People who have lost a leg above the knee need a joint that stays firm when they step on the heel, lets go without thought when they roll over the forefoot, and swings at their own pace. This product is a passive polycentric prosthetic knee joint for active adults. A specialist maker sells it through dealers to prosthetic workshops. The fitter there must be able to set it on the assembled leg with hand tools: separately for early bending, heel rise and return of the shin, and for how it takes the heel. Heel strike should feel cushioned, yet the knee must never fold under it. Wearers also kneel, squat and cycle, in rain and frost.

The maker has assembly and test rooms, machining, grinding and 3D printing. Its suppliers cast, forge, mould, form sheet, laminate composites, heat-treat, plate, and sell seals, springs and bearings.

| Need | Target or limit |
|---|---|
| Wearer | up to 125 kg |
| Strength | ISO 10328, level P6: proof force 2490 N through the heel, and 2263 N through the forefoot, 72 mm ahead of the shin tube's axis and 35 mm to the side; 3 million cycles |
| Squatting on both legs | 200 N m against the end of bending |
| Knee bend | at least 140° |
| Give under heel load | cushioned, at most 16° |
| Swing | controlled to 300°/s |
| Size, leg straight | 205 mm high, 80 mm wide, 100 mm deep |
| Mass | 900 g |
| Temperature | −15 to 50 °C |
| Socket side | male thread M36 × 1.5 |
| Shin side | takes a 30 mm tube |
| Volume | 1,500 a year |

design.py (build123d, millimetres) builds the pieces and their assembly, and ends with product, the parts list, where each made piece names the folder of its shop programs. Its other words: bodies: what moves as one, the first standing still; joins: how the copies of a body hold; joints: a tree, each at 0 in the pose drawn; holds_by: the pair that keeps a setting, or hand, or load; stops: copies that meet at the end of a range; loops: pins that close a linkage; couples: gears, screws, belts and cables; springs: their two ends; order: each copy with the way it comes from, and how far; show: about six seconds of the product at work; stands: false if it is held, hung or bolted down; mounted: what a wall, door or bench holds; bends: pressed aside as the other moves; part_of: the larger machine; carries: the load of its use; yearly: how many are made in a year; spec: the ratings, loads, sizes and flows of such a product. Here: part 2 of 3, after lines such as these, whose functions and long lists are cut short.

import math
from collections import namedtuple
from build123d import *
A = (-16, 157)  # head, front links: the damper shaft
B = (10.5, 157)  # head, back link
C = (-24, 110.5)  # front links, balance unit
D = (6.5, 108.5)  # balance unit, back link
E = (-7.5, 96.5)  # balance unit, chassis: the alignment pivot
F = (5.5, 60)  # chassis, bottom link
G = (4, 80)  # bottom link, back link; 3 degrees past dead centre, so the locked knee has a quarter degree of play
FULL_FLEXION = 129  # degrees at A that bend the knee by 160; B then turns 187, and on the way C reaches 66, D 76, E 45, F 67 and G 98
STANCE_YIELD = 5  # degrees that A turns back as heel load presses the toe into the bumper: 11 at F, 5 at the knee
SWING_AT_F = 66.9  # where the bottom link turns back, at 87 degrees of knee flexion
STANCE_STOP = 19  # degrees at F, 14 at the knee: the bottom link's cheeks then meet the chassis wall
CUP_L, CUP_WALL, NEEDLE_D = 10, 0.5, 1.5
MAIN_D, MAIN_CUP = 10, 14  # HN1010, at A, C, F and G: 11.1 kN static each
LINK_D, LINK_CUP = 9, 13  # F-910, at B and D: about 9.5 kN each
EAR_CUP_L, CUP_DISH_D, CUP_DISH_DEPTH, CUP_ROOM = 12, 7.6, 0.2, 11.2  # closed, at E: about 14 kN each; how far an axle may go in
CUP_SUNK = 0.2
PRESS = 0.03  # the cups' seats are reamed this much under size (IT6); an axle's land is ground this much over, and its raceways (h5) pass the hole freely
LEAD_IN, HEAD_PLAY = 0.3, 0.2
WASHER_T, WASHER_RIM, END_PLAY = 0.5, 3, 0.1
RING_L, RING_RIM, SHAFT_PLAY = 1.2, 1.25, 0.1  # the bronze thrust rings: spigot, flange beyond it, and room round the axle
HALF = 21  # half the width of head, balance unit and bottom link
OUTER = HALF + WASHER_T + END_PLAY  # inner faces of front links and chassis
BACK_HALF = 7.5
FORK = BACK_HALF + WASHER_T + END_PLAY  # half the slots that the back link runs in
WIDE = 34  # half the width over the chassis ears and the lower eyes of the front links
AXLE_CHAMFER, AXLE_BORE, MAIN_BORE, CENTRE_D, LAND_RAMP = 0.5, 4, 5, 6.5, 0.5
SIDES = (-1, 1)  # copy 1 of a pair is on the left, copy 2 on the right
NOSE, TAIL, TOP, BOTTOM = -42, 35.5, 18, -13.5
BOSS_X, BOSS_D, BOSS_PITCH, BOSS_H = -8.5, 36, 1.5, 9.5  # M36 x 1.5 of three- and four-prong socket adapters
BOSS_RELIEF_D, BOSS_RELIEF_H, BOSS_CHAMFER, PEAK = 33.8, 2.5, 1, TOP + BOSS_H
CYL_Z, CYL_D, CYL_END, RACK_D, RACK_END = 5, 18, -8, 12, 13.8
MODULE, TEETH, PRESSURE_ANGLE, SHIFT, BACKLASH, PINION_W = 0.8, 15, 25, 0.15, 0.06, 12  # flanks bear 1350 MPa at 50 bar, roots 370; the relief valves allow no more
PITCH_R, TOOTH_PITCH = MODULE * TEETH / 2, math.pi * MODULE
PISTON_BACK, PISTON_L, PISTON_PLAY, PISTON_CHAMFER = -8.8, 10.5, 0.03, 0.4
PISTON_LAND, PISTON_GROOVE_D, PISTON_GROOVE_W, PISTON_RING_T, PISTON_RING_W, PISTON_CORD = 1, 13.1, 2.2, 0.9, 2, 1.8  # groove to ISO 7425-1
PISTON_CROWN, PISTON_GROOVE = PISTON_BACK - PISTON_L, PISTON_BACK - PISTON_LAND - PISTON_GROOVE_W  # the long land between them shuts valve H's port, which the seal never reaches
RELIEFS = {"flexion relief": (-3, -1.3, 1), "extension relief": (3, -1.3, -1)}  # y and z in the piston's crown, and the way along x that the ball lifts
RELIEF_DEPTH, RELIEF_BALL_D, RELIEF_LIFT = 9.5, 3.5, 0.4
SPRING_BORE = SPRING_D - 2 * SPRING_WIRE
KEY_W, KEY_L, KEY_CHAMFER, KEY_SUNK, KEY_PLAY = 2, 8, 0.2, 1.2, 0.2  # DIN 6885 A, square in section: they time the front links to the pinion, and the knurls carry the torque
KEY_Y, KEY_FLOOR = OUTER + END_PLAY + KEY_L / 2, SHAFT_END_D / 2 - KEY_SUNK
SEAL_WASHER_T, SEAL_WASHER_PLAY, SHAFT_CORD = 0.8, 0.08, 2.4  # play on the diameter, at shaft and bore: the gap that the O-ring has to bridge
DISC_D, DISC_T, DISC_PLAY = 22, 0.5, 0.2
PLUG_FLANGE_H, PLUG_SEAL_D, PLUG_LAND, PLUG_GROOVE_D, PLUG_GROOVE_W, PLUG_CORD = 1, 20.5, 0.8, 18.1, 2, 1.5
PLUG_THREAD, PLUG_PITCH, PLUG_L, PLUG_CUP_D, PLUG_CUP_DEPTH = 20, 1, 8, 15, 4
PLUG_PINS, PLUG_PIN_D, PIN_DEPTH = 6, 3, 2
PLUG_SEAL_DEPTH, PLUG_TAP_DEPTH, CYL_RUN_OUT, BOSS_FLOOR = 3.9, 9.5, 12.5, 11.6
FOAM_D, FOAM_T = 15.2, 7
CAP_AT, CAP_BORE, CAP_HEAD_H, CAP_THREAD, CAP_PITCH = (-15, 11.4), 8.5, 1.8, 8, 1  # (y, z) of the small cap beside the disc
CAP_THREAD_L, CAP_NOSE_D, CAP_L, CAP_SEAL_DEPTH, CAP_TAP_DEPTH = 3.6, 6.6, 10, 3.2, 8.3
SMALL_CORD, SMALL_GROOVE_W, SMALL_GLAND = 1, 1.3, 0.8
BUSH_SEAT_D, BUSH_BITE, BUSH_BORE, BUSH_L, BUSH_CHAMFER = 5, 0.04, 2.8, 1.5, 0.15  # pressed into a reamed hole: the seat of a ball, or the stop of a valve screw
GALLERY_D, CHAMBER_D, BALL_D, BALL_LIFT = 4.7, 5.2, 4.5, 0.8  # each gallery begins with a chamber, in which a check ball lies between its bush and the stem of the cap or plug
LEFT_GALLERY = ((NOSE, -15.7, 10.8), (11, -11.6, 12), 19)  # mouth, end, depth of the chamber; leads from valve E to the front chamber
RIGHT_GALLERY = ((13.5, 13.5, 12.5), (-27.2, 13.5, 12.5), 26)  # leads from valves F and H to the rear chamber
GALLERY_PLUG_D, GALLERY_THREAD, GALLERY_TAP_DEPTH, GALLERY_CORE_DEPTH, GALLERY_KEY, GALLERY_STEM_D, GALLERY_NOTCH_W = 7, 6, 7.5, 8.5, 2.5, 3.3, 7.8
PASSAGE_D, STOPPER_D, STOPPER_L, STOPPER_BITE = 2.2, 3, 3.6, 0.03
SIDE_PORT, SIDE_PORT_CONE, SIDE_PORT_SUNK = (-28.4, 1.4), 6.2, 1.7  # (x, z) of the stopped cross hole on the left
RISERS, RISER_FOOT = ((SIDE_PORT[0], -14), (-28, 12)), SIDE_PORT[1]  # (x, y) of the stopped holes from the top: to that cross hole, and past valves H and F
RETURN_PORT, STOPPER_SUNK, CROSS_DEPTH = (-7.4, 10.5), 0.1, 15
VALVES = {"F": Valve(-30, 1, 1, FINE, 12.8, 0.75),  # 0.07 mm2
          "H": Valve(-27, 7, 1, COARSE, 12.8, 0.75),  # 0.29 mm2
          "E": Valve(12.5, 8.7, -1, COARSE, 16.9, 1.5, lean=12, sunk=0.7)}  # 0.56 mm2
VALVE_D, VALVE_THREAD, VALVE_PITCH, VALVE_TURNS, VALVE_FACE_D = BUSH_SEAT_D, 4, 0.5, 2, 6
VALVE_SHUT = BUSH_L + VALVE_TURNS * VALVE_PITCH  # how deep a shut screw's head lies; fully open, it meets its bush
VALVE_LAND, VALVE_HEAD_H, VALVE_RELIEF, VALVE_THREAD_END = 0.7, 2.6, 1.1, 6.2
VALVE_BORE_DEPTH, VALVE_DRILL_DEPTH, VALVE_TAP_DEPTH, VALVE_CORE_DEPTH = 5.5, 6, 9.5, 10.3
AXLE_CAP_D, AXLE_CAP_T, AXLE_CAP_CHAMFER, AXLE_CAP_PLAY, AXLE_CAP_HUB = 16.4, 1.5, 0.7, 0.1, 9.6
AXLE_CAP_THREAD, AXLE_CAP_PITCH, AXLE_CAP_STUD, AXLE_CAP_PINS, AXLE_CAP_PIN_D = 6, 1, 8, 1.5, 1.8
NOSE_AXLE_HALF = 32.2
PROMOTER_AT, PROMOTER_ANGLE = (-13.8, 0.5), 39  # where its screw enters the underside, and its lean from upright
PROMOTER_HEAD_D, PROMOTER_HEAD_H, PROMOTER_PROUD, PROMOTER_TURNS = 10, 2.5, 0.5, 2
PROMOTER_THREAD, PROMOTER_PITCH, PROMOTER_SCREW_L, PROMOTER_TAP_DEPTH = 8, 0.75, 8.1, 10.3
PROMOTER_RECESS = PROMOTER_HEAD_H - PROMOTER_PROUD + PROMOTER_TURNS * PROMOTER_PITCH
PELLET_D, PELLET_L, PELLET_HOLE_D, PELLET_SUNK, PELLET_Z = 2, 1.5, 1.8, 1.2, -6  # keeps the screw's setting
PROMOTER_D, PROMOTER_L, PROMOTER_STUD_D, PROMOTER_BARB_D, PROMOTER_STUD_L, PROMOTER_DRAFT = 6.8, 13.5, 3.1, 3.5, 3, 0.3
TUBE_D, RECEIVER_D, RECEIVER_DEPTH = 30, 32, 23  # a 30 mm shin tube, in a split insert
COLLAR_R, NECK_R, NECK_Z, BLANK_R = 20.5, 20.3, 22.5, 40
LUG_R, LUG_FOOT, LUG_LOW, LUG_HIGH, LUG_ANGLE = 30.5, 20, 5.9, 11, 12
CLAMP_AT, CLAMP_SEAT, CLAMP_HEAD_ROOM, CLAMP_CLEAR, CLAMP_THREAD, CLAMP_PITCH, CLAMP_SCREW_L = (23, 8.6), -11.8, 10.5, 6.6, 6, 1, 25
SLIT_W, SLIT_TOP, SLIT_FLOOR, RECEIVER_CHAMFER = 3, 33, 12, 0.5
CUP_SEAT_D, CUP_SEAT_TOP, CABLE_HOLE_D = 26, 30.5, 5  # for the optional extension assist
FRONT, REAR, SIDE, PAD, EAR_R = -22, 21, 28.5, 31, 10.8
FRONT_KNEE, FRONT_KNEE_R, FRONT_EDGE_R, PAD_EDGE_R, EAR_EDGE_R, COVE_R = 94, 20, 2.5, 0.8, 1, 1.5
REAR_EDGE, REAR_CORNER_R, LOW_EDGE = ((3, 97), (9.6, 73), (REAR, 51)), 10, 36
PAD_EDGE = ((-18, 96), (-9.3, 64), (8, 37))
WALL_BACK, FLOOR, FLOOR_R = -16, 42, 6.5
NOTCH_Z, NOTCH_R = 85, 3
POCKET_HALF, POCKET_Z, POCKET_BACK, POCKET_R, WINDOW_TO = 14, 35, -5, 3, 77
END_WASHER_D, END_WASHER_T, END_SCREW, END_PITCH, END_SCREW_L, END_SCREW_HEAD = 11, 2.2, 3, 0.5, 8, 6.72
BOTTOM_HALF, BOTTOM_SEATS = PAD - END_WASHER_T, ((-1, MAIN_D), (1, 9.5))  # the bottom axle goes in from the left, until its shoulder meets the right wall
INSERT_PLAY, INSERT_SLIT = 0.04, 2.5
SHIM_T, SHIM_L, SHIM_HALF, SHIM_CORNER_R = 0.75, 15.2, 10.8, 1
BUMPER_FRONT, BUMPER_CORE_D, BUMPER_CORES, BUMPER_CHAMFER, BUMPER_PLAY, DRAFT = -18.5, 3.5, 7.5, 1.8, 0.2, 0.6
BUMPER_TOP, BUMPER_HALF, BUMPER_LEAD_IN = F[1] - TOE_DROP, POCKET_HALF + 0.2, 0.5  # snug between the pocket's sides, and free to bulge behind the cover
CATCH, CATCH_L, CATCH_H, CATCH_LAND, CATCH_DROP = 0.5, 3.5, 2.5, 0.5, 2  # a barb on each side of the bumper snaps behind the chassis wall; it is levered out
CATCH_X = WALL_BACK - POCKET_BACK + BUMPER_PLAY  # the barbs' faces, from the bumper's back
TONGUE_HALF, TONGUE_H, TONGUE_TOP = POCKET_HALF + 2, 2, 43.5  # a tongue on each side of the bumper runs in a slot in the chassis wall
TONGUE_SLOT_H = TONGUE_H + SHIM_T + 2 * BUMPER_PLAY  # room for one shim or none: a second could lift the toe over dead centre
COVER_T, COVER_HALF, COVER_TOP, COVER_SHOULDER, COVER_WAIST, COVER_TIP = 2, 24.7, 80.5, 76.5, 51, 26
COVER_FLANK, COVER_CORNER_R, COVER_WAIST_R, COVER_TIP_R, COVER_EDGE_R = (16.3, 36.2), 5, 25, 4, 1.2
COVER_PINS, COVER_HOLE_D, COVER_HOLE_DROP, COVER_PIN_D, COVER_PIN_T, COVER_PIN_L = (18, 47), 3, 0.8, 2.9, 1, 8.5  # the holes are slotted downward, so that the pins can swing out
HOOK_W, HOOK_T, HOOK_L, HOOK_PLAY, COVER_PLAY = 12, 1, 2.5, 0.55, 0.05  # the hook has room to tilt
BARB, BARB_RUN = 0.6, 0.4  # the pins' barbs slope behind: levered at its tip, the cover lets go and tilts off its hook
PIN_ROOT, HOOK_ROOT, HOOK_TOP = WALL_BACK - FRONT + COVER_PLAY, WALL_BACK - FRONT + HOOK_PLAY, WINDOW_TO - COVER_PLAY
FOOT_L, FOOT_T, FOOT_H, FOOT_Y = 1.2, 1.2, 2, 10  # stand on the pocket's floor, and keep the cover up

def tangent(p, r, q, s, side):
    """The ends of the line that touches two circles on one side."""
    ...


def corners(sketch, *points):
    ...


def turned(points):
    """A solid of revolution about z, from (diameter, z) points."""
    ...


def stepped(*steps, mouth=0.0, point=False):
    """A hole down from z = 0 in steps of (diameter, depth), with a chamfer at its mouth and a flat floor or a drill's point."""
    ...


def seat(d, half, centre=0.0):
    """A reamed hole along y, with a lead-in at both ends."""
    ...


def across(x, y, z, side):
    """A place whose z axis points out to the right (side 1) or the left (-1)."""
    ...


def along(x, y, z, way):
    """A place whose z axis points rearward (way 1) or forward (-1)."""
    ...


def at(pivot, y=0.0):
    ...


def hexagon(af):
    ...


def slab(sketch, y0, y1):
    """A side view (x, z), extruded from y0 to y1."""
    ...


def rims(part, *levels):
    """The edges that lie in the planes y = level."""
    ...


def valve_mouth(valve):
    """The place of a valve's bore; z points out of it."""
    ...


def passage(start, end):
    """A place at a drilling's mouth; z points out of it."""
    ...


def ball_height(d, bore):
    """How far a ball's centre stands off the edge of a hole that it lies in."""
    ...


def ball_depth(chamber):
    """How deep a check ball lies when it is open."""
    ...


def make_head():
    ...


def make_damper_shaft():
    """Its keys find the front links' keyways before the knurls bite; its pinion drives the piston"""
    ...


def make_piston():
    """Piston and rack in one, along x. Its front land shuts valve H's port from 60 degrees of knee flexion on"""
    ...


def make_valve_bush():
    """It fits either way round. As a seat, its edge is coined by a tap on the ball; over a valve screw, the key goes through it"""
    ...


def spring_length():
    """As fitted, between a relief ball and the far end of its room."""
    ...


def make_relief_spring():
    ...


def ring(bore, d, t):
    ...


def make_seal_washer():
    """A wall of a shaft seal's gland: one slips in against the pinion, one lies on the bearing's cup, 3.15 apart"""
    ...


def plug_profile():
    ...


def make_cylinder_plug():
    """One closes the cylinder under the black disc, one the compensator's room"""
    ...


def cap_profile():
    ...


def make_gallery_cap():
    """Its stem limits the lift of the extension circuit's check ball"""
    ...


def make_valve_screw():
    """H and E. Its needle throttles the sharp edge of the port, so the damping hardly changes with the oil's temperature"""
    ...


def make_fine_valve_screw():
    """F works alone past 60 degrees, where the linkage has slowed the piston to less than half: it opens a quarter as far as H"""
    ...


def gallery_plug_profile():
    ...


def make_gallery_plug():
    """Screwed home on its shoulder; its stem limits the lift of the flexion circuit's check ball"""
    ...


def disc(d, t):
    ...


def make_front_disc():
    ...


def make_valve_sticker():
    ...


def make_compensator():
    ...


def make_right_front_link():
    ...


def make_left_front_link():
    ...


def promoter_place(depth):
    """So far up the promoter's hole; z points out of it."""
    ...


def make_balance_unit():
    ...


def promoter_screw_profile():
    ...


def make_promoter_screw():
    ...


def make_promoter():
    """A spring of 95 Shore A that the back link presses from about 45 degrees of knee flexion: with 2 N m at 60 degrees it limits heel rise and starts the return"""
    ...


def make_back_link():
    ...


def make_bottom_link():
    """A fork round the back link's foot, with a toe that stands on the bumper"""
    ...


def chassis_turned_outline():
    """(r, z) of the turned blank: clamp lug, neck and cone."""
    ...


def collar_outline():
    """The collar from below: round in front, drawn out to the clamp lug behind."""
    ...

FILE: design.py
def chassis_outline():
    knee = (FRONT, FRONT_KNEE)
    with BuildSketch() as side:
        with BuildLine():
            Polyline(REAR_EDGE[0], E, tangent(E, EAR_R, knee, 0, -1)[0], knee, (FRONT, NECK_Z), (REAR, NECK_Z), REAR_EDGE[2])
            ThreePointArc(*REAR_EDGE)
        make_face()
        with Locations(E):
            Circle(EAR_R)
        fillet(corners(side, knee), FRONT_KNEE_R)
        fillet(corners(side, REAR_EDGE[2]), REAR_CORNER_R)
        fillet(corners(side, (E[0] + EAR_R, E[1] - 3)), REAR_CORNER_R)
    return side.sketch


def pad_outline():
    """The raised band on each side that carries E and F."""
    with BuildSketch() as side:
        with BuildLine():
            ThreePointArc(*PAD_EDGE)
            Polyline(PAD_EDGE[2], (BLANK_R, NECK_Z), (BLANK_R, 120), (E[0], 120), E, PAD_EDGE[0])
        make_face()
        add(chassis_outline(), mode=Mode.INTERSECT)
    return side.sketch


def flat_of(outline, edge_r):
    """What stays flat of a face whose edge is rounded."""
    with BuildSketch() as flat:
        add(outline)
        offset(amount=-edge_r - 0.1)
    return flat.sketch


def coves(centre, radius, level, flat):
    """On both sides, the blend at the foot of a round step that stands on a flat."""
    with BuildPart() as cove:
        with BuildSketch(Plane.XZ):
            with Locations((radius + COVE_R, COVE_R)):
                Rectangle(COVE_R + 0.2, COVE_R + 0.2, align=Align.MAX)
                Circle(COVE_R, mode=Mode.SUBTRACT)
        revolve(axis=Axis.Z)
    with BuildPart() as blends:
        add([across(centre[0], side * level, centre[1], side) * cove.part for side in SIDES])
        add(slab(flat, -WIDE, WIDE), mode=Mode.INTERSECT)
    return blends.part


def chassis_skin():
    with BuildPart() as core:
        add(slab(chassis_outline(), -SIDE, SIDE))
        fillet([e for e in rims(core, -SIDE, SIDE) if e.center().Z > NECK_Z + 1], FRONT_EDGE_R)
    with BuildPart() as pad:
        add(slab(pad_outline(), -PAD, PAD))
        fillet([e for e in rims(pad, -PAD, PAD) if LOW_EDGE < e.center().Z < E[1] - 3], PAD_EDGE_R)
    with BuildPart() as ears:
        with Locations(at(E) * Rot(90, 0, 0)):
            Cylinder(EAR_R, 2 * WIDE)
        fillet(rims(ears, -WIDE, WIDE), EAR_EDGE_R)
    with BuildPart() as blank:
        with BuildSketch(Plane.XZ):
            add(chassis_turned_outline())
        revolve(axis=Axis.Z)
    flank = Edge.make_three_point_arc(*PAD_EDGE)
    with BuildPart() as chassis:
        add([core.part, pad.part, ears.part])
        add(coves(tuple(flank.arc_center), flank.radius, SIDE, flat_of(chassis_outline(), FRONT_EDGE_R)))
        add(coves(E, EAR_R, PAD, flat_of(pad_outline(), PAD_EDGE_R)))
        extrude(collar_outline(), amount=NECK_Z, dir=(0, 0, 1))
        add(blank.part, mode=Mode.INTERSECT)
    return chassis.part


def window_outline():
    """(y, z) of the opening behind the cover."""
    with BuildSketch() as front:
        with Locations((0, POCKET_Z)):
            RectangleRounded(2 * POCKET_HALF, WINDOW_TO - POCKET_Z, POCKET_R, align=(Align.CENTER, Align.MIN))
    return front.sketch


def pin_slot_outline(side):
    """(y, z) of the hole for one of the cover's pins."""
    with BuildSketch() as front, Locations((side * COVER_PINS[0], COVER_PINS[1] - COVER_HOLE_DROP / 2)):
        SlotCenterToCenter(COVER_HOLE_DROP, COVER_HOLE_D, rotation=90)
    return front.sketch


def make_chassis():
    with BuildPart() as chassis:
        add(chassis_skin())
        # room for the links, open to the rear and the top
        with BuildSketch(Plane.YZ.offset(WALL_BACK)) as room:
            with Locations((0, FLOOR)):
                Rectangle(2 * OUTER, 80, align=(Align.CENTER, Align.MIN))
            fillet(room.vertices().group_by(Axis.Y)[0], FLOOR_R)
        extrude(amount=BLANK_R - WALL_BACK, mode=Mode.SUBTRACT)
        with BuildSketch(Plane.YZ.offset(FRONT - 1)) as notch:
            with Locations((0, NOTCH_Z)):
                Rectangle(2 * OUTER, 40, align=(Align.CENTER, Align.MIN))
            fillet(notch.vertices().group_by(Axis.Y)[0], NOTCH_R)
        extrude(amount=WALL_BACK - FRONT + 2, mode=Mode.SUBTRACT)
        # window, bumper pocket, the holes for the cover's pins and the slot for the bumper's tongues
        with BuildSketch(Plane.YZ.offset(FRONT - 1)):
            add(window_outline())
        extrude(amount=POCKET_BACK - FRONT + 1, mode=Mode.SUBTRACT)
        with BuildSketch(Plane.YZ.offset(FRONT)):
            add([pin_slot_outline(side) for side in SIDES])
            with Locations((0, TONGUE_TOP + BUMPER_PLAY - TONGUE_SLOT_H / 2)):
                SlotOverall(2 * (TONGUE_HALF + BUMPER_PLAY) + TONGUE_SLOT_H, TONGUE_SLOT_H)
        extrude(amount=WALL_BACK - FRONT + 1, mode=Mode.SUBTRACT)
        # pivots
        add(at(E) * seat(MAIN_CUP - PRESS, WIDE), mode=Mode.SUBTRACT)
        add([across(F[0], side * BOTTOM_HALF, F[1], side) * stepped((d, BOTTOM_HALF), mouth=LEAD_IN) for side, d in BOTTOM_SEATS], mode=Mode.SUBTRACT)
        add([across(F[0], side * PAD, F[1], side) * stepped((END_WASHER_D + HEAD_PLAY, END_WASHER_T)) for side in SIDES], mode=Mode.SUBTRACT)
        # tube receiver and its clamp
        add(Rot(180, 0, 0) * stepped((RECEIVER_D, RECEIVER_DEPTH), (CUP_SEAT_D, CUP_SEAT_TOP), (CABLE_HOLE_D, FLOOR + 1), mouth=RECEIVER_CHAMFER), mode=Mode.SUBTRACT)
        with BuildSketch(Plane.YZ.offset(SLIT_FLOOR)):
            SlotCenterPoint((0, 0), (0, SLIT_TOP - SLIT_W / 2), SLIT_W)
        extrude(amount=LUG_R, mode=Mode.SUBTRACT)
        add(across(CLAMP_AT[0], -COLLAR_R, CLAMP_AT[1], -1) * stepped((CLAMP_HEAD_ROOM, COLLAR_R + CLAMP_SEAT), (CLAMP_CLEAR, COLLAR_R), (CLAMP_THREAD, 2 * COLLAR_R)), mode=Mode.SUBTRACT)
    return chassis.part


def insert_profile():
    d, length = RECEIVER_D - INSERT_PLAY, RECEIVER_DEPTH
    return [(TUBE_D + 0.6, 0), (d - 0.6, 0), (d, 0.3), (d, length - 0.6), (d - 1.2, length), (TUBE_D, length), (TUBE_D, 0.3)]


def make_tube_insert():
    """Brings the receiver down to a 30 mm shin tube"""
    with BuildPart() as insert:
        add(turned(insert_profile()))
        Box(RECEIVER_D, INSERT_SLIT, 3 * RECEIVER_DEPTH, align=(Align.MIN, Align.CENTER, Align.CENTER), mode=Mode.SUBTRACT)
    return insert.part


def make_bumper():
    """The firm stance bumper, 95 Shore A for up to 125 kg: about 70 N m at 11 degrees of F, 105 at the stop. It stands on z = 0, with its back at x = 0"""
    height, length = BUMPER_TOP - POCKET_Z - SHIM_T, POCKET_BACK - BUMPER_FRONT
    with BuildPart() as bumper:
        with BuildSketch(Plane.YZ.offset(CATCH_X)) as widest:
            Rectangle(2 * BUMPER_HALF, height, align=(Align.CENTER, Align.MIN))
            chamfer(widest.vertices(), BUMPER_CHAMFER)
        extrude(amount=-length - CATCH_X, taper=DRAFT)
        extrude(widest.sketch, amount=-CATCH_X, taper=DRAFT)
        chamfer(bumper.faces().sort_by(Axis.X)[-1].edges(), BUMPER_LEAD_IN)
        with BuildSketch(Plane.XY.offset(height - CATCH_DROP)):
            with Locations((CATCH_X, BUMPER_HALF)):
                Polygon((0, -CATCH), (CATCH_L, -CATCH), (CATCH_LAND, CATCH), (0, CATCH), align=None)
            mirror(about=Plane.XZ)
        extrude(amount=-CATCH_H)
        with Locations((-length, 0, TONGUE_TOP - POCKET_Z - SHIM_T)):
            Box(WALL_BACK - BUMPER_FRONT, 2 * TONGUE_HALF, TONGUE_H, align=(Align.MIN, Align.CENTER, Align.MAX))
        with Locations(*[along(0, k * BUMPER_CORES, height / 2, -1) for k in (-1, 0, 1)]):
            Cylinder(BUMPER_CORE_D / 2, length, align=(Align.CENTER, Align.CENTER, Align.MIN), mode=Mode.SUBTRACT)
    return bumper.part


def make_shim():
    """Sets the point at which the lock lets go"""
    with BuildPart() as shim:
        with BuildSketch():
            RectangleRounded(SHIM_L, 2 * SHIM_HALF, SHIM_CORNER_R)
        extrude(amount=SHIM_T)
    return shim.part


def cover_outline():
    with BuildSketch() as shield:
        with BuildLine():
            for side in SIDES:
                ThreePointArc((side * COVER_HALF, COVER_WAIST), (side * COVER_FLANK[0], COVER_FLANK[1]), (0, COVER_TIP))
                Line((side * COVER_HALF, COVER_WAIST), (side * COVER_HALF, COVER_SHOULDER))
            ThreePointArc((-COVER_HALF, COVER_SHOULDER), (0, COVER_TOP), (COVER_HALF, COVER_SHOULDER))
        make_face()
        fillet(corners(shield, (-COVER_HALF, COVER_SHOULDER), (COVER_HALF, COVER_SHOULDER)), COVER_CORNER_R)
        fillet(corners(shield, (-COVER_HALF, COVER_WAIST), (COVER_HALF, COVER_WAIST)), COVER_WAIST_R)
        fillet(corners(shield, (0, COVER_TIP)), COVER_TIP_R)
    return shield.sketch


def cover_pin():
    """A springy half-round pin along x, whose barb points to +y and catches behind the chassis wall"""
    with BuildPart() as pin:
        for x, out in ((0, 0), (PIN_ROOT, 0), (PIN_ROOT + BARB_RUN, BARB), (COVER_PIN_L, -BARB / 2)):
            with BuildSketch(Plane.YZ.offset(x)), Locations((out, 0)):
                Circle(COVER_PIN_D / 2)
        loft(ruled=True)
        split(bisect_by=Plane.XZ.offset(COVER_PIN_T - COVER_PIN_D / 2), keep=Keep.BOTTOM)
    return pin.part


def make_cover():
    """The shield over the bumper; its back lies on x = 0."""
    wall, under = HOOK_ROOT, HOOK_TOP
    with BuildPart() as cover:
        with BuildSketch(Plane.YZ):
            add(cover_outline())
        extrude(amount=-COVER_T)
        fillet(cover.faces().sort_by(Axis.X)[0].edges(), COVER_EDGE_R)
        add([Pos(0, side * COVER_PINS[0], COVER_PINS[1]) * Rot(90 - 90 * side, 0, 0) * cover_pin() for side in SIDES])
        # the hook goes under the bridge of the chassis and catches behind it
        with BuildPart():
            with BuildSketch(Plane.XZ):
                Polygon((0, under - HOOK_T - 0.2), (wall + HOOK_L, under - HOOK_T), (wall + HOOK_L, under - 0.4), (wall + 0.3, under + BARB), (wall, under + BARB), (wall, under), (0, under), align=None)
            extrude(amount=HOOK_W / 2, both=True)
            with BuildSketch(Plane.YZ), Locations((0, under)):
                Rectangle(HOOK_W, HOOK_W)
            extrude(amount=wall + HOOK_L, taper=DRAFT, mode=Mode.INTERSECT)
        with Locations(*[(0, side * FOOT_Y, POCKET_Z + COVER_PLAY) for side in SIDES]):
            Box(FOOT_L, FOOT_T, FOOT_H, align=(Align.MIN, Align.CENTER, Align.MIN))
    return cover.part


# ================================================================ axles and their ends
def axle_profile(d, half, bore, seat_half):
    """(diameter, z) of a hollow axle with a cone in each end, and a land that is tight in its seat."""
    end = [(bore, half - (CENTRE_D - bore) / 2), (CENTRE_D, half), (d - 2 * AXLE_CHAMFER, half), (d, half - AXLE_CHAMFER), (d, seat_half + LAND_RAMP - LEAD_IN), (d + PRESS, seat_half - LEAD_IN)]
    return end + [(x, -z) for x, z in end[::-1]]


LOCK_CUPS = (FORK + HALF - CUP_L) / 2  # the cups at F and G lie in the middle of the bottom link's cheeks
LINK_AXLE = (LINK_D, HALF - CUP_SUNK, AXLE_BORE, BACK_HALF)
LOCK_AXLE = (MAIN_D, LOCK_CUPS + CUP_L, AXLE_BORE, BACK_HALF)
MAIN_AXLE = (MAIN_D, WIDE - CUP_SUNK - EAR_CUP_L + CUP_ROOM, MAIN_BORE, HALF - RING_L)
NOSE_AXLE = (MAIN_D, NOSE_AXLE_HALF, AXLE_CAP_THREAD - AXLE_CAP_PITCH, HALF)
NOSE_TAP_DEPTH, END_TAP_DEPTH, END_DRILL_DEPTH = 10, 7.5, 9


def make_link_axle():
    return turned(axle_profile(*LINK_AXLE))


def make_lock_axle():
    return turned(axle_profile(*LOCK_AXLE))  # at G


def make_main_axle():
    return turned(axle_profile(*MAIN_AXLE))


def make_nose_axle():
    with BuildPart() as axle:
        add(turned(axle_profile(*NOSE_AXLE)))
        with Locations(Pos(0, 0, NOSE_AXLE_HALF), Pos(0, 0, -NOSE_AXLE_HALF) * Rot(180, 0, 0)):
            add(stepped((AXLE_CAP_THREAD, NOSE_TAP_DEPTH)), mode=Mode.SUBTRACT)
    return axle.part


def bottom_axle_profile():
    """(diameter, z), from the left end: land, raceways, shoulder, smaller land."""
    near, far = [d + PRESS for _, d in BOTTOM_SEATS]
    return [(near - 2 * AXLE_CHAMFER, BOTTOM_HALF), (near, BOTTOM_HALF - AXLE_CHAMFER), (near, OUTER + LAND_RAMP), (MAIN_D, OUTER), (MAIN_D, -OUTER), (far, -OUTER),
            (far, AXLE_CHAMFER - BOTTOM_HALF), (far - 2 * AXLE_CHAMFER, -BOTTOM_HALF)]


def make_bottom_axle():
    with BuildPart() as axle:
        add(turned([(0, BOTTOM_HALF), *bottom_axle_profile(), (0, -BOTTOM_HALF)]))
        with Locations(Pos(0, 0, BOTTOM_HALF), Pos(0, 0, -BOTTOM_HALF) * Rot(180, 0, 0)):
            add(stepped((END_SCREW, END_TAP_DEPTH), (END_SCREW - END_PITCH, END_DRILL_DEPTH), mouth=LEAD_IN, point=True), mode=Mode.SUBTRACT)
    return axle.part


def axle_cap_profile():
    hub = -AXLE_CAP_T - (WIDE + AXLE_CAP_PLAY - NOSE_AXLE_HALF)
    relief = AXLE_CAP_THREAD - 1.5 * AXLE_CAP_PITCH
    return [(AXLE_CAP_D - 2 * AXLE_CAP_CHAMFER, 0), (AXLE_CAP_D, -AXLE_CAP_CHAMFER), (AXLE_CAP_D, -AXLE_CAP_T), (AXLE_CAP_HUB, -AXLE_CAP_T), (AXLE_CAP_HUB, hub), (relief, hub), (relief, hub - 1.5),
            (AXLE_CAP_THREAD, hub - 1.5), (AXLE_CAP_THREAD, hub - AXLE_CAP_STUD + 0.7), (AXLE_CAP_THREAD - 1.4, hub - AXLE_CAP_STUD)]


def make_axle_cap():
    with BuildPart() as cap:
        profile = axle_cap_profile()
        add(turned([(0, 0), *profile, (0, profile[-1][1])]))
        with PolarLocations(AXLE_CAP_PINS, 2):
            add(stepped((AXLE_CAP_PIN_D, PIN_DEPTH), point=True), mode=Mode.SUBTRACT)
    return cap.part


def end_washer_profile():
    bore = END_SCREW + 0.4
    return [(END_SCREW_HEAD, 0), (END_WASHER_D - 0.4, 0), (END_WASHER_D, -0.2), (END_WASHER_D, -END_WASHER_T), (bore, -END_WASHER_T), (bore, (bore - END_SCREW_HEAD) / 2)]


def make_end_washer():
    return turned(end_washer_profile())


def thrust_ring_profile(axle_d, cup_d):
    """(diameter, z): a spigot that is pressed into a bore, and a flange whose chamfer leads the other link in."""
    bore, rim = axle_d + SHAFT_PLAY, cup_d + 2 * RING_RIM
    return [(bore, -RING_L), (cup_d - 2 * LEAD_IN, -RING_L), (cup_d, LEAD_IN - RING_L), (cup_d, 0), (rim, 0), (rim, WASHER_T - LEAD_IN), (rim - 2 * LEAD_IN, WASHER_T), (bore, WASHER_T)]


def make_main_ring():
    return turned(thrust_ring_profile(MAIN_D, MAIN_CUP))  # at E, F and G


def make_link_ring():
    return turned(thrust_ring_profile(LINK_D, LINK_CUP))  # at B and D


# ================================================================ bought parts
def make_cup(shaft, d, length):
    with BuildPart() as cup:
        Cylinder(d / 2, length, align=(Align.CENTER, Align.CENTER, Align.MIN))
        fillet(cup.edges().filter_by(GeomType.CIRCLE), 0.8 * CUP_WALL)  # drawn and rolled over
        with Locations((0, 0, length / 2)):
            Cylinder(d / 2 - CUP_WALL, length - 2 * CUP_WALL, mode=Mode.SUBTRACT)
            Cylinder(shaft / 2 + 0.2 * NEEDLE_D, length, mode=Mode.SUBTRACT)  # the lips keep the needles in
    return cup.part


def make_needles(shaft, length):
    middle, room = (shaft + NEEDLE_D) / 2, length - 2 * CUP_WALL
    with BuildPart() as needles, Locations((0, 0, length / 2)):
        Cylinder(middle + 0.25 * NEEDLE_D, room - 0.2)
        Cylinder(middle - 0.2 * NEEDLE_D, room, mode=Mode.SUBTRACT)
        with PolarLocations(middle, int(math.pi / math.asin(NEEDLE_D / 2 / middle))):
            Cylinder(NEEDLE_D / 2 - 0.01, room - 0.4 * NEEDLE_D - 0.6)
    return needles.part


def make_closed_cup():
    """A cup with a dished bottom, which lies on z = 0."""
    with BuildPart() as cup:
        add(make_cup(MAIN_D, MAIN_CUP, EAR_CUP_L))
        Cylinder(MAIN_CUP / 2 - CUP_WALL, CUP_WALL, align=(Align.CENTER, Align.CENTER, Align.MIN))
        add(Rot(180, 0, 0) * stepped((CUP_DISH_D, CUP_DISH_DEPTH), mouth=0.15), mode=Mode.SUBTRACT)
    return cup.part


def make_thrust_washer():
    return ring(MAIN_D + SHAFT_PLAY, MAIN_D + 2 * WASHER_RIM, WASHER_T)


def make_piston_ring():
    """Hard polyurethane, stretched over the piston onto the O-ring that presses it to the bore."""
    return ring(CYL_D - 2 * PISTON_RING_T, CYL_D, PISTON_RING_W)


def make_key():
    with BuildPart() as key:
        with BuildSketch():
            SlotOverall(KEY_L, KEY_W)
        extrude(amount=KEY_W)
        chamfer(key.faces().sort_by(Axis.Z)[0].edges() + key.faces().sort_by(Axis.Z)[-1].edges(), KEY_CHAMFER)
    return key.part


def make_o_ring(bore, cord):
    with BuildPart() as seal:
        Torus((bore + cord) / 2, cord / 2)
    return seal.part


def make_pellet():
    return disc(PELLET_D, PELLET_L)


def make_ball(d):
    with BuildPart() as ball:
        Sphere(d / 2)
    return ball.part


def make_stopper():
    """A ball expander as it sits spread in a drilled passage; its outer face lies on z = 0."""
    d, length = STOPPER_D + STOPPER_BITE, STOPPER_L
    with BuildPart() as stopper:
        add(turned([(0, -0.6), (0.6 * d, -0.6), (0.7 * d, 0), (d, 0), (d, LEAD_IN - length), (d - 2 * LEAD_IN, -length), (0, -length)]))
    return stopper.part


def make_clamp_screw():
    """ISO 4762 M6"""
    with BuildPart() as screw:
        add(turned([(0, 6), (9, 6), (10, 5.4), (10, 0), (CLAMP_THREAD, 0), (CLAMP_THREAD, 0.6 - CLAMP_SCREW_L), (4.8, -CLAMP_SCREW_L), (0, -CLAMP_SCREW_L)]))
        extrude(Pos(0, 0, 6) * hexagon(5), amount=-3.3, mode=Mode.SUBTRACT)
    return screw.part


def make_end_screw():
    """ISO 10642 M3"""
    with BuildPart() as screw:
        add(turned([(0, 0), (END_SCREW_HEAD, 0), (END_SCREW, (END_SCREW - END_SCREW_HEAD) / 2), (END_SCREW, 0.3 - END_SCREW_L), (2.4, -END_SCREW_L), (0, -END_SCREW_L)]))
        extrude(hexagon(2), amount=-1.3, mode=Mode.SUBTRACT)
    return screw.part


# ================================================================ places
HEAD = at(A)
PLUG_PLACES = [HEAD * along(NOSE + DISC_T, 0, CYL_Z, -1), HEAD * Pos(BOSS_X, 0, PEAK)]
PROMOTER_PLACE = at(E) * promoter_place(-PROMOTER_PROUD) * Rot(0, 0, 60)
PELLET_PLACE = PROMOTER_PLACE * along(PROMOTER_THREAD / 2 - PELLET_SUNK, 0, PELLET_Z, 1)
CAP_PLACE = HEAD * along(NOSE, *CAP_AT, -1) * Rot(0, 0, -25)
GALLERY_PLUG_PLACE = HEAD * along(*RIGHT_GALLERY[0], 1)
GALLERIES = {"extension ball": LEFT_GALLERY, "flexion ball": RIGHT_GALLERY}
BALL_PLACES = {name: HEAD * passage(start, end) * Pos(0, 0, -ball_depth(chamber)) for name, (start, end, chamber) in GALLERIES.items()}
PISTON = HEAD * Pos(0, 0, CYL_Z)
PISTON_SEAL_PLACE = PISTON * along(PISTON_GROOVE + PISTON_GROOVE_W / 2, 0, 0, 1)
# A relief ball lies on the bush or on the floor of its room; z points the way that it lifts.
RELIEF_PLACES = {name: PISTON * along(PISTON_CROWN + (BUSH_L if way > 0 else RELIEF_DEPTH), y, z, way) * Pos(0, 0, ball_height(RELIEF_BALL_D, BUSH_BORE)) for name, (y, z, way) in RELIEFS.items()}
SPRING_PLACES = [place * Pos(0, 0, ball_height(RELIEF_BALL_D, SPRING_BORE)) for place in RELIEF_PLACES.values()]
VALVE_PLACES = {name: HEAD * valve_mouth(valve) * Pos(0, 0, valve.turns * VALVE_PITCH - VALVE_SHUT) for name, valve in VALVES.items()}
BUSH_PLACES = [*[HEAD * valve_mouth(valve) for valve in VALVES.values()], *[HEAD * passage(start, end) * Pos(0, 0, -chamber) for start, end, chamber in GALLERIES.values()],
               *[PISTON * along(PISTON_CROWN, y, z, -1) for y, z, _ in RELIEFS.values()]]

STOPPER_PLACES = [HEAD * across(SIDE_PORT[0], SIDE_PORT_SUNK - HALF, SIDE_PORT[1], -1), HEAD * across(RETURN_PORT[0], HALF - STOPPER_SUNK, RETURN_PORT[1], 1),
                  *[HEAD * Pos(x, y, TOP - STOPPER_SUNK) for x, y in RISERS]]


def pair(pivot, y):
    """Two places on a pivot, y to each side, facing outward."""
    return [across(pivot[0], side * y, pivot[1], side) for side in SIDES]


def axle(pivot):
    return across(pivot[0], 0, pivot[1], -1)


def inward(pivot, y):
    return [place * Rot(180, 0, 0) for place in pair(pivot, y)]


FLUSH = HALF - CUP_SUNK - CUP_L
GLAND = (PINION_W / 2 + END_PLAY / 2, FLUSH - SEAL_WASHER_T)  # where its two washers begin
MAIN_BEARINGS = pair(A, FLUSH) + pair(C, OUTER + CUP_SUNK) + pair(G, LOCK_CUPS) + pair(F, LOCK_CUPS)
EAR_BEARINGS = inward(E, WIDE - CUP_SUNK)
LINK_BEARINGS = pair(B, FLUSH) + pair(D, FLUSH)
MAIN_RINGS = pair(E, HALF) + inward(G, FORK) + pair(F, HALF)
LINK_RINGS = inward(B, FORK) + inward(D, FORK)

if __name__ == "__main__":
    main_cup, ear_cup, link_cup = make_cup(MAIN_D, MAIN_CUP, CUP_L), make_closed_cup(), make_cup(LINK_D, LINK_CUP, CUP_L)
    main_needles, ear_needles, link_needles = make_needles(MAIN_D, CUP_L), make_needles(MAIN_D, EAR_CUP_L), make_needles(LINK_D, CUP_L)
    thrust_washer, main_ring, link_ring, key = make_thrust_washer(), make_main_ring(), make_link_ring(), make_key()
    link_axle, axle_cap, end_washer, end_screw = make_link_axle(), make_axle_cap(), make_end_washer(), make_end_screw()
    plug, valve, ball, seal_washer, stopper = make_cylinder_plug(), make_valve_screw(), make_ball(BALL_D), make_seal_washer(), make_stopper()
    bush, spring, relief_ball = make_valve_bush(), make_relief_spring(), make_ball(RELIEF_BALL_D)
    shaft_seal, plug_seal = make_o_ring(MAIN_D - 0.4, SHAFT_CORD), make_o_ring(PLUG_GROOVE_D - 0.1, PLUG_CORD)
    valve_seal, under_head = make_o_ring(3.2, SMALL_CORD), Pos(0, 0, -VALVE_LAND - SMALL_GROOVE_W / 2)
    assembly = Compound(children=[
        Location() * make_chassis(),  # Chassis-1
        Location() * make_tube_insert(),  # Tube insert-1
        across(CLAMP_AT[0], CLAMP_SEAT, CLAMP_AT[1], -1) * Rot(0, 0, 20) * make_clamp_screw(),  # Clamp screw with thread lock-1
        Pos(POCKET_BACK - BUMPER_PLAY - SHIM_L / 2, 0, POCKET_Z) * make_shim(),  # Bumper shim-1
        Pos(POCKET_BACK, 0, POCKET_Z + SHIM_T) * make_bumper(),  # Stance bumper-1
        Pos(FRONT, 0, 0) * make_cover(),  # Bumper cover-1
        axle(F) * make_bottom_axle(),  # Bottom axle-1
        *[place * end_washer for place in pair(F, PAD)],  # End washer
        *[place * end_screw for place in pair(F, PAD)],  # End screw with thread lock
        at(F) * make_bottom_link(),  # Bottom link-1
        at(D) * make_back_link(),  # Back link-1
        *[axle(pivot) * link_axle for pivot in (B, D)],  # Link axle
        axle(G) * make_lock_axle(),  # Lock axle-1
        at(E) * make_balance_unit(),  # Balance unit-1
        axle(E) * make_main_axle(),  # Main axle-1
        axle(C) * make_nose_axle(),  # Nose axle-1
        *[place * Rot(0, 0, 120) * axle_cap for place in pair(C, WIDE + AXLE_CAP_PLAY + AXLE_CAP_T)],  # Axle cap with thread lock
        PROMOTER_PLACE * make_promoter_screw(),  # Promoter screw-1
        PELLET_PLACE * make_pellet(),  # Locking pellet-1
        at(E) * promoter_place(PROMOTER_SCREW_L + PROMOTER_L - PROMOTER_PROUD) * make_promoter(),  # Extension promoter-1
        HEAD * make_left_front_link(),  # Left front link-1
        HEAD * make_right_front_link(),  # Right front link-1
        axle(A) * make_damper_shaft(),  # Damper shaft-1
        *[HEAD * Pos(0, side * KEY_Y, KEY_FLOOR) * Rot(0, 0, 90) * key for side in SIDES],  # Shaft key
        HEAD * make_head(),  # Head-1
        PISTON * make_piston(),  # Rack piston-1
        PISTON_SEAL_PLACE * make_o_ring(PISTON_GROOVE_D - 0.1, PISTON_CORD),  # Piston O-ring-1
        PISTON_SEAL_PLACE * Pos(0, 0, -PISTON_RING_W / 2) * make_piston_ring(),  # Piston ring-1
        *[place * seal_washer for y in GLAND for place in pair(A, y)],  # Seal washer
        *[place * shaft_seal for place in pair(A, (sum(GLAND) + SEAL_WASHER_T) / 2)],  # Shaft O-ring
        *[place * plug for place in PLUG_PLACES],  # Cylinder plug
        *[place * Pos(0, 0, -PLUG_FLANGE_H - PLUG_LAND - PLUG_GROOVE_W / 2) * plug_seal for place in PLUG_PLACES],  # Plug O-ring
        PLUG_PLACES[0] * make_front_disc(),  # Front disc-1
        PLUG_PLACES[1] * Pos(0, 0, PLUG_CUP_DEPTH - PLUG_L - FOAM_T) * make_compensator(),  # Compensator-1
        CAP_PLACE * make_gallery_cap(),  # Gallery cap-1
        CAP_PLACE * Pos(0, 0, -CAP_HEAD_H - SMALL_GROOVE_W / 2) * make_o_ring(6.8, SMALL_CORD),  # Cap O-ring-1
        VALVE_PLACES["F"] * make_fine_valve_screw(),  # Fine valve screw-1
        *[VALVE_PLACES[name] * valve for name in "HE"],  # Valve screw
        *[place * under_head * valve_seal for place in VALVE_PLACES.values()],  # Valve O-ring
        *[place * bush for place in BUSH_PLACES],  # Valve bush
        *[place * ball for place in BALL_PLACES.values()],  # Check ball
        *[place * relief_ball for place in RELIEF_PLACES.values()],  # Relief ball
        *[place * spring for place in SPRING_PLACES],  # Relief spring
        HEAD * valve_mouth(VALVES["H"]) * make_valve_sticker(),  # Valve sticker-1
        *[place * stopper for place in STOPPER_PLACES],  # Passage plug
        GALLERY_PLUG_PLACE * make_gallery_plug(),  # Gallery plug-1
        GALLERY_PLUG_PLACE * under_head * make_o_ring(5.2, SMALL_CORD),  # Gallery O-ring-1
        *[place * main_cup for place in MAIN_BEARINGS],  # Main bearing cup
        *[place * main_needles for place in MAIN_BEARINGS],  # Main bearing needles
        *[place * ear_cup for place in EAR_BEARINGS],  # Ear bearing cup
        *[place * ear_needles for place in EAR_BEARINGS],  # Ear bearing needles
        *[place * link_cup for place in LINK_BEARINGS],  # Link bearing cup
        *[place * link_needles for place in LINK_BEARINGS],  # Link bearing needles
        *[place * thrust_washer for place in pair(A, HALF) + pair(C, HALF)],  # Thrust washer
        *[place * main_ring for place in MAIN_RINGS],  # Main thrust ring
        *[place * link_ring for place in LINK_RINGS],  # Link thrust ring
    ])


# ================================================================ product
def copies(name, *numbers):
    return [f"{name}-{n}" for n in numbers]


def xyz(pivot, y=0):
    return [pivot[0], y, pivot[1]]


def thread(male, d, pitch, start, end):
    return {"male": male, "d": d, "pitch": pitch, "from": list(start), "to": list(end)}


def made(folder, material, finish, **more):
    return {"folder": folder, "material": material, "finish": finish, **more}


def needle_bearing(name, label, cup_grams, needle_grams):
    return {f"{name} cup": {"bought": label, "material": "case-hardened sheet steel", "finish": "bright steel", "grams": cup_grams},
            f"{name} needles": {"bought": label, "material": "bearing steel 100Cr6 needles in grease", "finish": "bright steel", "grams": needle_grams}}


def from_sides(name, first, travel):
    """Two steps: a pair goes on from the left and from the right."""
    return [{"put": [f"{name}-{first + k}"], "from": [0, side, 0], "travel": travel} for k, side in enumerate(SIDES)]


def bearing_steps(name, *numbers):
    return [{"put": [f"{name} cup-{n}", f"{name} needles-{n}"], "from": [0, -1 if n % 2 else 1, 0], "travel": 25} for n in numbers]


def ring_steps(name, first, out):
    """Two steps: a pair of thrust rings is brought into a fork's slot, and drawn into its cheeks."""
    return [{"put": [f"{name}-{first + k}"], "path": [[0, -side * 2 * RING_L, 0], [30 * v for v in out]]} for k, side in enumerate(SIDES)]


def put(copy, way, travel):
    return {"put": [copy], "from": list(way), "travel": travel}


ALLOY, NICKEL, BLACK = "aluminium 7075-T6", "nickel", "black anodised"
LEFT, RIGHT, UP, DOWN, AHEAD, BEHIND = (0, -1, 0), (0, 1, 0), (0, 0, 1), (0, 0, -1), (-1, 0, 0), (1, 0, 0)
PROMOTER_WAY = (-math.sin(math.radians(PROMOTER_ANGLE)), 0, -math.cos(math.radians(PROMOTER_ANGLE)))
OIL = "anti-wear hydraulic oil MIL-PRF-5606"
OIL_BAR = 50  # 7.6 N m on the damper shaft, with a relief valve open; brisk walking makes 12 in early flexion, 45 just past 60 degrees, and 40 in the extension cushion
WEIGHT, PROOF = 1230, 2490  # newtons: a wearer of 125 kg, and the proof force of ISO 10328 P6 through the heel
TOE_PROOF, TOE_LINE = 2263, (-72, 35)  # its proof force through the forefoot, and (x, y) where that passes the knee: 15 kN at E, 13 at F and G, 8 at D
KNEELING = 200
RACK_RATIO = math.radians(PITCH_R)  # mm of piston for each degree at A
CHAMBERS = [A[0] + VALVES["F"].x, 0, A[1] + CYL_Z], [A[0] + RACK_END - 2, 0, A[1] + CYL_Z - 3]  # before and behind the piston
SCREWS = {"F": "Fine valve screw-1", "H": "Valve screw-1", "E": "Valve screw-2"}
SHUT, OPEN = [{name: 360 * (turns - valve.turns) for name, valve in VALVES.items()} for turns in (0, VALVE_TURNS)]
VALVE_THREADS = [thread(True, VALVE_THREAD, VALVE_PITCH, (0, 0, -VALVE_HEAD_H - VALVE_RELIEF), (0, 0, -VALVE_THREAD_END))]
promoter_point = lambda depth: tuple(promoter_place(depth).position)

product = {
    "name": "Seven-axis hydraulic prosthetic knee joint",
    "yearly": 1500,
    "part_of": "above-knee leg prosthesis",
    "stands": False,
    "mounted": ["Chassis-1"],
    "pieces": {
        "Chassis": made("chassis", ALLOY, BLACK),
        "Tube insert": made("tube_insert", "aluminium 6061-T6", "aluminium"),
        "Bumper shim": made("bumper_shim", "PET", "clear"),
        "Stance bumper": made("stance_bumper", "TPU", "orange plastic"),
        "Bumper cover": made("bumper_cover", "ABS", "#c9c9c7 plastic"),
        "Bottom axle": made("bottom_axle", "case-hardening steel 16MnCr5", "bright steel",
                            threads=[thread(False, END_SCREW, END_PITCH, (0, 0, s * BOTTOM_HALF), (0, 0, s * (BOTTOM_HALF - END_TAP_DEPTH))) for s in SIDES]),
        "End washer": made("end_washer", "stainless steel 303", "stainless steel"),
        "Bottom link": made("bottom_link", ALLOY, NICKEL),
        "Back link": made("back_link", ALLOY, NICKEL),
        "Link axle": made("link_axle", "bearing steel 100Cr6", "bright steel"),
        "Balance unit": made("balance_unit", ALLOY, NICKEL, threads=[thread(False, PROMOTER_THREAD, PROMOTER_PITCH, promoter_point(PROMOTER_RECESS), promoter_point(PROMOTER_TAP_DEPTH))]),
        "Main axle": made("main_axle", "bearing steel 100Cr6", "bright steel"),
        "Nose axle": made("nose_axle", "case-hardening steel 16MnCr5", "bright steel",
                          threads=[thread(False, AXLE_CAP_THREAD, AXLE_CAP_PITCH, (0, 0, s * NOSE_AXLE_HALF), (0, 0, s * (NOSE_AXLE_HALF - NOSE_TAP_DEPTH))) for s in SIDES]),
        "Axle cap with thread lock": made("axle_cap", "stainless steel 303", "stainless steel",
                                          threads=[thread(True, AXLE_CAP_THREAD, AXLE_CAP_PITCH, (0, 0, axle_cap_profile()[7][1]), (0, 0, axle_cap_profile()[-1][1]))]),
        "Promoter screw": made("promoter_screw", "free-cutting steel 11SMnPb30", "blackened steel",
                               threads=[thread(True, PROMOTER_THREAD, PROMOTER_PITCH, (0, 0, promoter_screw_profile()[5][1]), (0, 0, -PROMOTER_SCREW_L))]),
        "Extension promoter": made("extension_promoter", "TPU", "#3a4a66 plastic"),
        "Left front link": made("left_front_link", ALLOY, BLACK),
        "Right front link": made("right_front_link", ALLOY, BLACK),
        "Damper shaft": made("damper_shaft", "case-hardening steel 16MnCr5", "bright steel"),
        "Head": made("head", ALLOY, NICKEL, threads=[
            thread(True, BOSS_D, BOSS_PITCH, (BOSS_X, 0, PEAK), (BOSS_X, 0, TOP + BOSS_RELIEF_H)),
            thread(False, PLUG_THREAD, PLUG_PITCH, (NOSE + DISC_T + PLUG_SEAL_DEPTH, 0, CYL_Z), (NOSE + DISC_T + PLUG_TAP_DEPTH, 0, CYL_Z)),
            thread(False, PLUG_THREAD, PLUG_PITCH, (BOSS_X, 0, PEAK - PLUG_SEAL_DEPTH), (BOSS_X, 0, PEAK - PLUG_TAP_DEPTH)),
            thread(False, CAP_THREAD, CAP_PITCH, (NOSE + CAP_SEAL_DEPTH, *CAP_AT), (NOSE + CAP_TAP_DEPTH, *CAP_AT)),
            thread(False, GALLERY_THREAD, VALVE_PITCH, *[Vector(RIGHT_GALLERY[0]) - (depth, 0, 0) for depth in (VALVE_HEAD_H, GALLERY_TAP_DEPTH)]),
            *[thread(False, VALVE_THREAD, VALVE_PITCH, *[(valve_mouth(valve) * Pos(0, 0, -depth)).position for depth in (VALVE_DRILL_DEPTH, VALVE_TAP_DEPTH)]) for valve in VALVES.values()]]),
        "Rack piston": made("rack_piston", "case-hardening steel 16MnCr5", "bright steel"),
        "Seal washer": made("seal_washer", "brass C360", "brass"),
        "Cylinder plug": made("cylinder_plug", ALLOY, "aluminium", threads=[thread(True, PLUG_THREAD, PLUG_PITCH, (0, 0, plug_profile()[7][1]), (0, 0, -PLUG_L))]),
        "Front disc": made("front_disc", "PC", "#2b3340 plastic"),
        "Compensator": made("compensator", "foam", "black foam"),
        "Gallery cap": made("gallery_cap", ALLOY, "aluminium", threads=[thread(True, CAP_THREAD, CAP_PITCH, (0, 0, cap_profile()[5][1]), (0, 0, cap_profile()[7][1]))]),
        "Valve screw": made("valve_screw", "stainless steel 303", "stainless steel", threads=VALVE_THREADS),
        "Valve sticker": made("valve_sticker", "PET", "#c9c9c7 plastic"),
        "Gallery plug": made("gallery_plug", "stainless steel 303", "stainless steel", threads=[thread(True, GALLERY_THREAD, VALVE_PITCH, (0, 0, gallery_plug_profile()[9][1]), (0, 0, -VALVE_THREAD_END))]),
        "Lock axle": made("lock_axle", "case-hardening steel 16MnCr5", "bright steel"),
        "Main thrust ring": made("main_thrust_ring", "phosphor bronze", "bronze"),
        "Link thrust ring": made("link_thrust_ring", "phosphor bronze", "bronze"),
        "Fine valve screw": made("fine_valve_screw", "stainless steel 303", "stainless steel", threads=VALVE_THREADS),
        "Valve bush": made("valve_bush", "stainless steel 303", "stainless steel"),
        "Relief spring": made("relief_spring", "spring steel", "bright steel"),
        "Clamp screw with thread lock": {"bought": f"ISO4762 M{CLAMP_THREAD}x{CLAMP_SCREW_L}", "finish": "blackened steel"},
        "End screw with thread lock": {"bought": f"ISO10642 M{END_SCREW}x{END_SCREW_L}", "finish": "stainless steel"},
        "Shaft O-ring": {"bought": "ORING 9.6x2.4", "material": "rubber NBR"},
        "Plug O-ring": {"bought": "ORING 18x1.5", "material": "rubber NBR"},
        "Cap O-ring": {"bought": "ORING 6.8x1", "material": "rubber NBR"},
        "Valve O-ring": {"bought": "ORING 3.2x1", "material": "rubber NBR"},
        "Gallery O-ring": {"bought": "ORING 5.2x1", "material": "rubber NBR"},
        "Piston O-ring": {"bought": "ORING 13x1.8", "material": "rubber NBR"},
        "Piston ring": {"bought": "polyurethane slipper ring for a piston seal, 18 x 16.2 x 2", "material": "TPU", "finish": "turquoise plastic", "grams": 0.12},
        "Shaft key": {"bought": "parallel key DIN6885 A 2 x 2 x 8, steel C45", "material": "steel C45", "finish": "bright steel", "grams": 0.24},
        "Locking pellet": {"bought": "polyurethane thread locking pellet 2 x 1.5", "material": "TPU", "finish": "blue plastic", "grams": 0.01},
        "Check ball": {"bought": f"BALL {BALL_D}"},
        "Relief ball": {"bought": f"BALL {RELIEF_BALL_D}"},
        "Passage plug": {"bought": "expander sealing plug 3 x 3.6", "material": "stainless steel 303", "finish": "stainless steel", "grams": 0.17},
        **needle_bearing("Main bearing", "full complement drawn cup needle bearing HN1010, 10 x 14 x 10", 2.1, 2.7),
        **needle_bearing("Ear bearing", "full complement drawn cup needle bearing with a closed, dished end, 10 x 14 x 12", 2.7, 3.3),
        **needle_bearing("Link bearing", "full complement drawn cup needle bearing F-910, 9 x 13 x 10", 2, 2.4),
        "Thrust washer": {"bought": "polymer thrust washer 10 x 16 x 0.5", "material": "acetal (POM)", "finish": "dark grey plastic", "grams": 0.09},
    },
    "bodies": {
        "chassis": ["Chassis-1"],
        "balance unit": ["Balance unit-1", "Main axle-1", "Nose axle-1", *copies("Axle cap with thread lock", 1, 2), *copies("Link bearing cup", 3, 4), *copies("Link thrust ring", 3, 4),
                         *copies("Main bearing needles", 3, 4), *copies("Ear bearing needles", 1, 2), *copies("Thrust washer", 3, 4), *copies("Main thrust ring", 1, 2)],
        "back link": ["Back link-1", "Lock axle-1", *copies("Link axle", 1, 2), *copies("Link bearing needles", 1, 2, 3, 4), *copies("Main bearing needles", 5, 6)],
        "bottom link": ["Bottom link-1", *copies("Main bearing cup", 5, 6, 7, 8), *copies("Main thrust ring", 3, 4, 5, 6)],
        "head": ["Head-1", "Front disc-1", "Compensator-1", "Gallery cap-1", "Cap O-ring-1", "Valve sticker-1", "Gallery plug-1", "Gallery O-ring-1", *copies("Valve bush", 1, 2, 3, 4, 5),
                 *copies("Passage plug", 1, 2, 3, 4), *copies("Seal washer", 1, 2, 3, 4),
                 *[f"{name}-{n}" for name in ("Shaft O-ring", "Cylinder plug", "Plug O-ring", "Main bearing cup", "Link bearing cup", "Link thrust ring") for n in (1, 2)]],
        "front links": ["Left front link-1", "Right front link-1", "Damper shaft-1", *copies("Shaft key", 1, 2), *copies("Main bearing cup", 3, 4), *copies("Main bearing needles", 1, 2), *copies("Thrust washer", 1, 2)],
        "piston": ["Rack piston-1", "Piston O-ring-1", "Piston ring-1", *copies("Valve bush", 6, 7), *copies("Relief spring", 1, 2)],
        "promoter": ["Promoter screw-1", "Extension promoter-1", "Locking pellet-1"],
        **{f"valve {name}": [SCREWS[name], f"Valve O-ring-{n}"] for n, name in enumerate(VALVES, 1)},
        **{name: [f"Check ball-{n}"] for n, name in enumerate(BALL_PLACES, 1)},
        **{name: [f"Relief ball-{n}"] for n, name in enumerate(RELIEFS, 1)},
    },
    "joins": [
        ["Tube insert-1", "Chassis-1", "clamp"], ["Bumper cover-1", "Chassis-1", "snap"], ["Stance bumper-1", "Chassis-1", "snap"], ["Bottom axle-1", "Chassis-1", "press"],
        *[[c, "Chassis-1", "press"] for c in copies("Ear bearing cup", 1, 2)],
        *[[c, "Bottom link-1", "press"] for c in [*copies("Main bearing cup", 5, 6, 7, 8), *copies("Main thrust ring", 3, 4, 5, 6)]],
        *[[c, "Back link-1", "press"] for c in ["Lock axle-1", *copies("Link axle", 1, 2)]],
        *[[c, "Balance unit-1", "press"] for c in ["Main axle-1", "Nose axle-1", *copies("Link bearing cup", 3, 4), *copies("Link thrust ring", 3, 4), *copies("Main thrust ring", 1, 2)]],
        ["Extension promoter-1", "Promoter screw-1", "press"], ["Locking pellet-1", "Promoter screw-1", "press"],
        *[[c, "Left front link-1", "press"] for c in ("Damper shaft-1", "Main bearing cup-3")],
        *[[c, "Right front link-1", "press"] for c in ("Damper shaft-1", "Main bearing cup-4")],
        *[[c, "Head-1", "press"] for name in ("Main bearing cup", "Link bearing cup", "Link thrust ring") for c in copies(name, 1, 2)],
        *[[c, "Head-1", "press"] for c in copies("Passage plug", 1, 2, 3, 4)],
        *[[c, "Head-1", "press"] for c in copies("Valve bush", 1, 2, 3, 4, 5)], *[[c, "Rack piston-1", "press"] for c in copies("Valve bush", 6, 7)],
        ["Compensator-1", "Cylinder plug-2", "press"], ["Front disc-1", "Cylinder plug-1", "glue"], ["Valve sticker-1", "Head-1", "glue"],
    ],
    # The knee is passive: the wearer's thigh and weight work it. It has no motor, board or cable.
    "joints": [
        {"name": "E", "type": "hinge", "on": "chassis", "moves": "balance unit", "at": xyz(E), "axis": RIGHT},
        {"name": "D", "type": "hinge", "on": "balance unit", "moves": "back link", "at": xyz(D), "axis": LEFT},
        {"name": "B", "type": "hinge", "on": "back link", "moves": "head", "at": xyz(B), "axis": RIGHT},
        # A hard heel strike goes on to the stop at F, but A has then passed its turning point
        {"name": "A", "type": "hinge", "on": "head", "moves": "front links", "at": xyz(A), "axis": LEFT, "range": [-STANCE_YIELD, FULL_FLEXION], "holds_by": "load"},
        {"name": "F", "type": "hinge", "on": "chassis", "moves": "bottom link", "at": xyz(F), "axis": RIGHT, "range": [-STANCE_STOP, SWING_AT_F], "holds_by": "load"},
        {"name": "piston", "type": "slide", "on": "head", "moves": "piston", "at": [A[0] + PISTON_BACK, 0, A[1] + CYL_Z], "axis": AHEAD},
        {"name": "promoter", "type": "screw", "on": "balance unit", "moves": "promoter", "at": list(PROMOTER_PLACE.position), "axis": [-v for v in PROMOTER_WAY], "pitch": PROMOTER_PITCH,
         "range": [0, 360 * PROMOTER_TURNS], "holds_by": ["Locking pellet-1", "Balance unit-1"]},
        # The valves are set by counting turns from shut; two turns open, each meets its bush with its O-ring still deep in the bore.
        *[{"name": f"valve {name}", "type": "screw", "on": "head", "moves": f"valve {name}", "at": list(place.position), "axis": list(Plane(place).z_dir), "pitch": VALVE_PITCH,
           "range": [SHUT[name], OPEN[name]], "holds_by": [f"Valve O-ring-{n}", "Head-1"]} for n, (name, place) in enumerate(VALVE_PLACES.items(), 1)],
        *[{"name": name, "type": "slide", "on": "head", "moves": name, "at": list(place.position), "axis": list(-Plane(place).z_dir), "range": [0, BALL_LIFT], "holds_by": "load"}
          for name, place in BALL_PLACES.items()],
        *[{"name": name, "type": "slide", "on": "piston", "moves": name, "at": list(place.position), "axis": list(Plane(place).z_dir), "range": [0, RELIEF_LIFT], "holds_by": "load"}
          for name, place in RELIEF_PLACES.items()],
    ],
    "springs": [{"copy": f"Relief spring-{n}", "from": [name, list(place.position)], "to": ["piston", list((place * Pos(0, 0, spring_length())).position)]}
                for n, (name, place) in enumerate(zip(RELIEFS, SPRING_PLACES), 1)],
    "loops": [{"between": ["front links", "balance unit"], "at": xyz(C), "axis": RIGHT}, {"between": ["bottom link", "back link"], "at": xyz(G), "axis": RIGHT}],
    "couples": [{"follows": "piston", "drive": "A", "ratio": RACK_RATIO, "between": ["Rack piston-1", "Damper shaft-1"]}],
    # At 0 the toe first touches the bumper, which then gives way: a springy stop
    "stops": [{"joint": "A", "at": 0, "between": ["Bottom link-1", "Stance bumper-1"]}, {"joint": "A", "at": FULL_FLEXION, "between": ["Back link-1", "Head-1"]},
              {"joint": "F", "at": -STANCE_STOP, "between": ["Bottom link-1", "Chassis-1"]},
              {"joint": "promoter", "at": 360 * PROMOTER_TURNS, "between": ["Promoter screw-1", "Balance unit-1"]},
              *[{"joint": f"valve {name}", "at": turn, "between": [screw, other]}
                for n, (name, screw) in enumerate(SCREWS.items(), 1) for turn, other in ((SHUT[name], "Head-1"), (OPEN[name], f"Valve bush-{n}"))],
              *[{"joint": name, "at": lift, "between": [f"Check ball-{n}", other]}
                for n, (name, stem, bush) in enumerate(zip(BALL_PLACES, ("Gallery cap-1", "Gallery plug-1"), copies("Valve bush", 4, 5)), 1) for lift, other in ((0, stem), (BALL_LIFT, bush))],
              *[{"joint": name, "at": 0, "between": [f"Relief ball-{n}", other]} for n, (name, other) in enumerate(zip(RELIEFS, ("Valve bush-6", "Rack piston-1")), 1)]],
    "bends": [["Extension promoter-1", "Back link-1"], ["Stance bumper-1", "Bottom link-1"]],
    "order": [
        # Cups and axles are pressed to depth with stepped mandrels. The cups at B, D, E and G follow their axle, so that a hollow anvil in the empty bore can back the far thrust ring.
        {"group": "bottom link", "steps": [{"put": ["Bottom link-1"]}, *bearing_steps("Main bearing", 7, 8), *from_sides("Main thrust ring", 5, 5), *ring_steps("Main thrust ring", 3, UP)]},
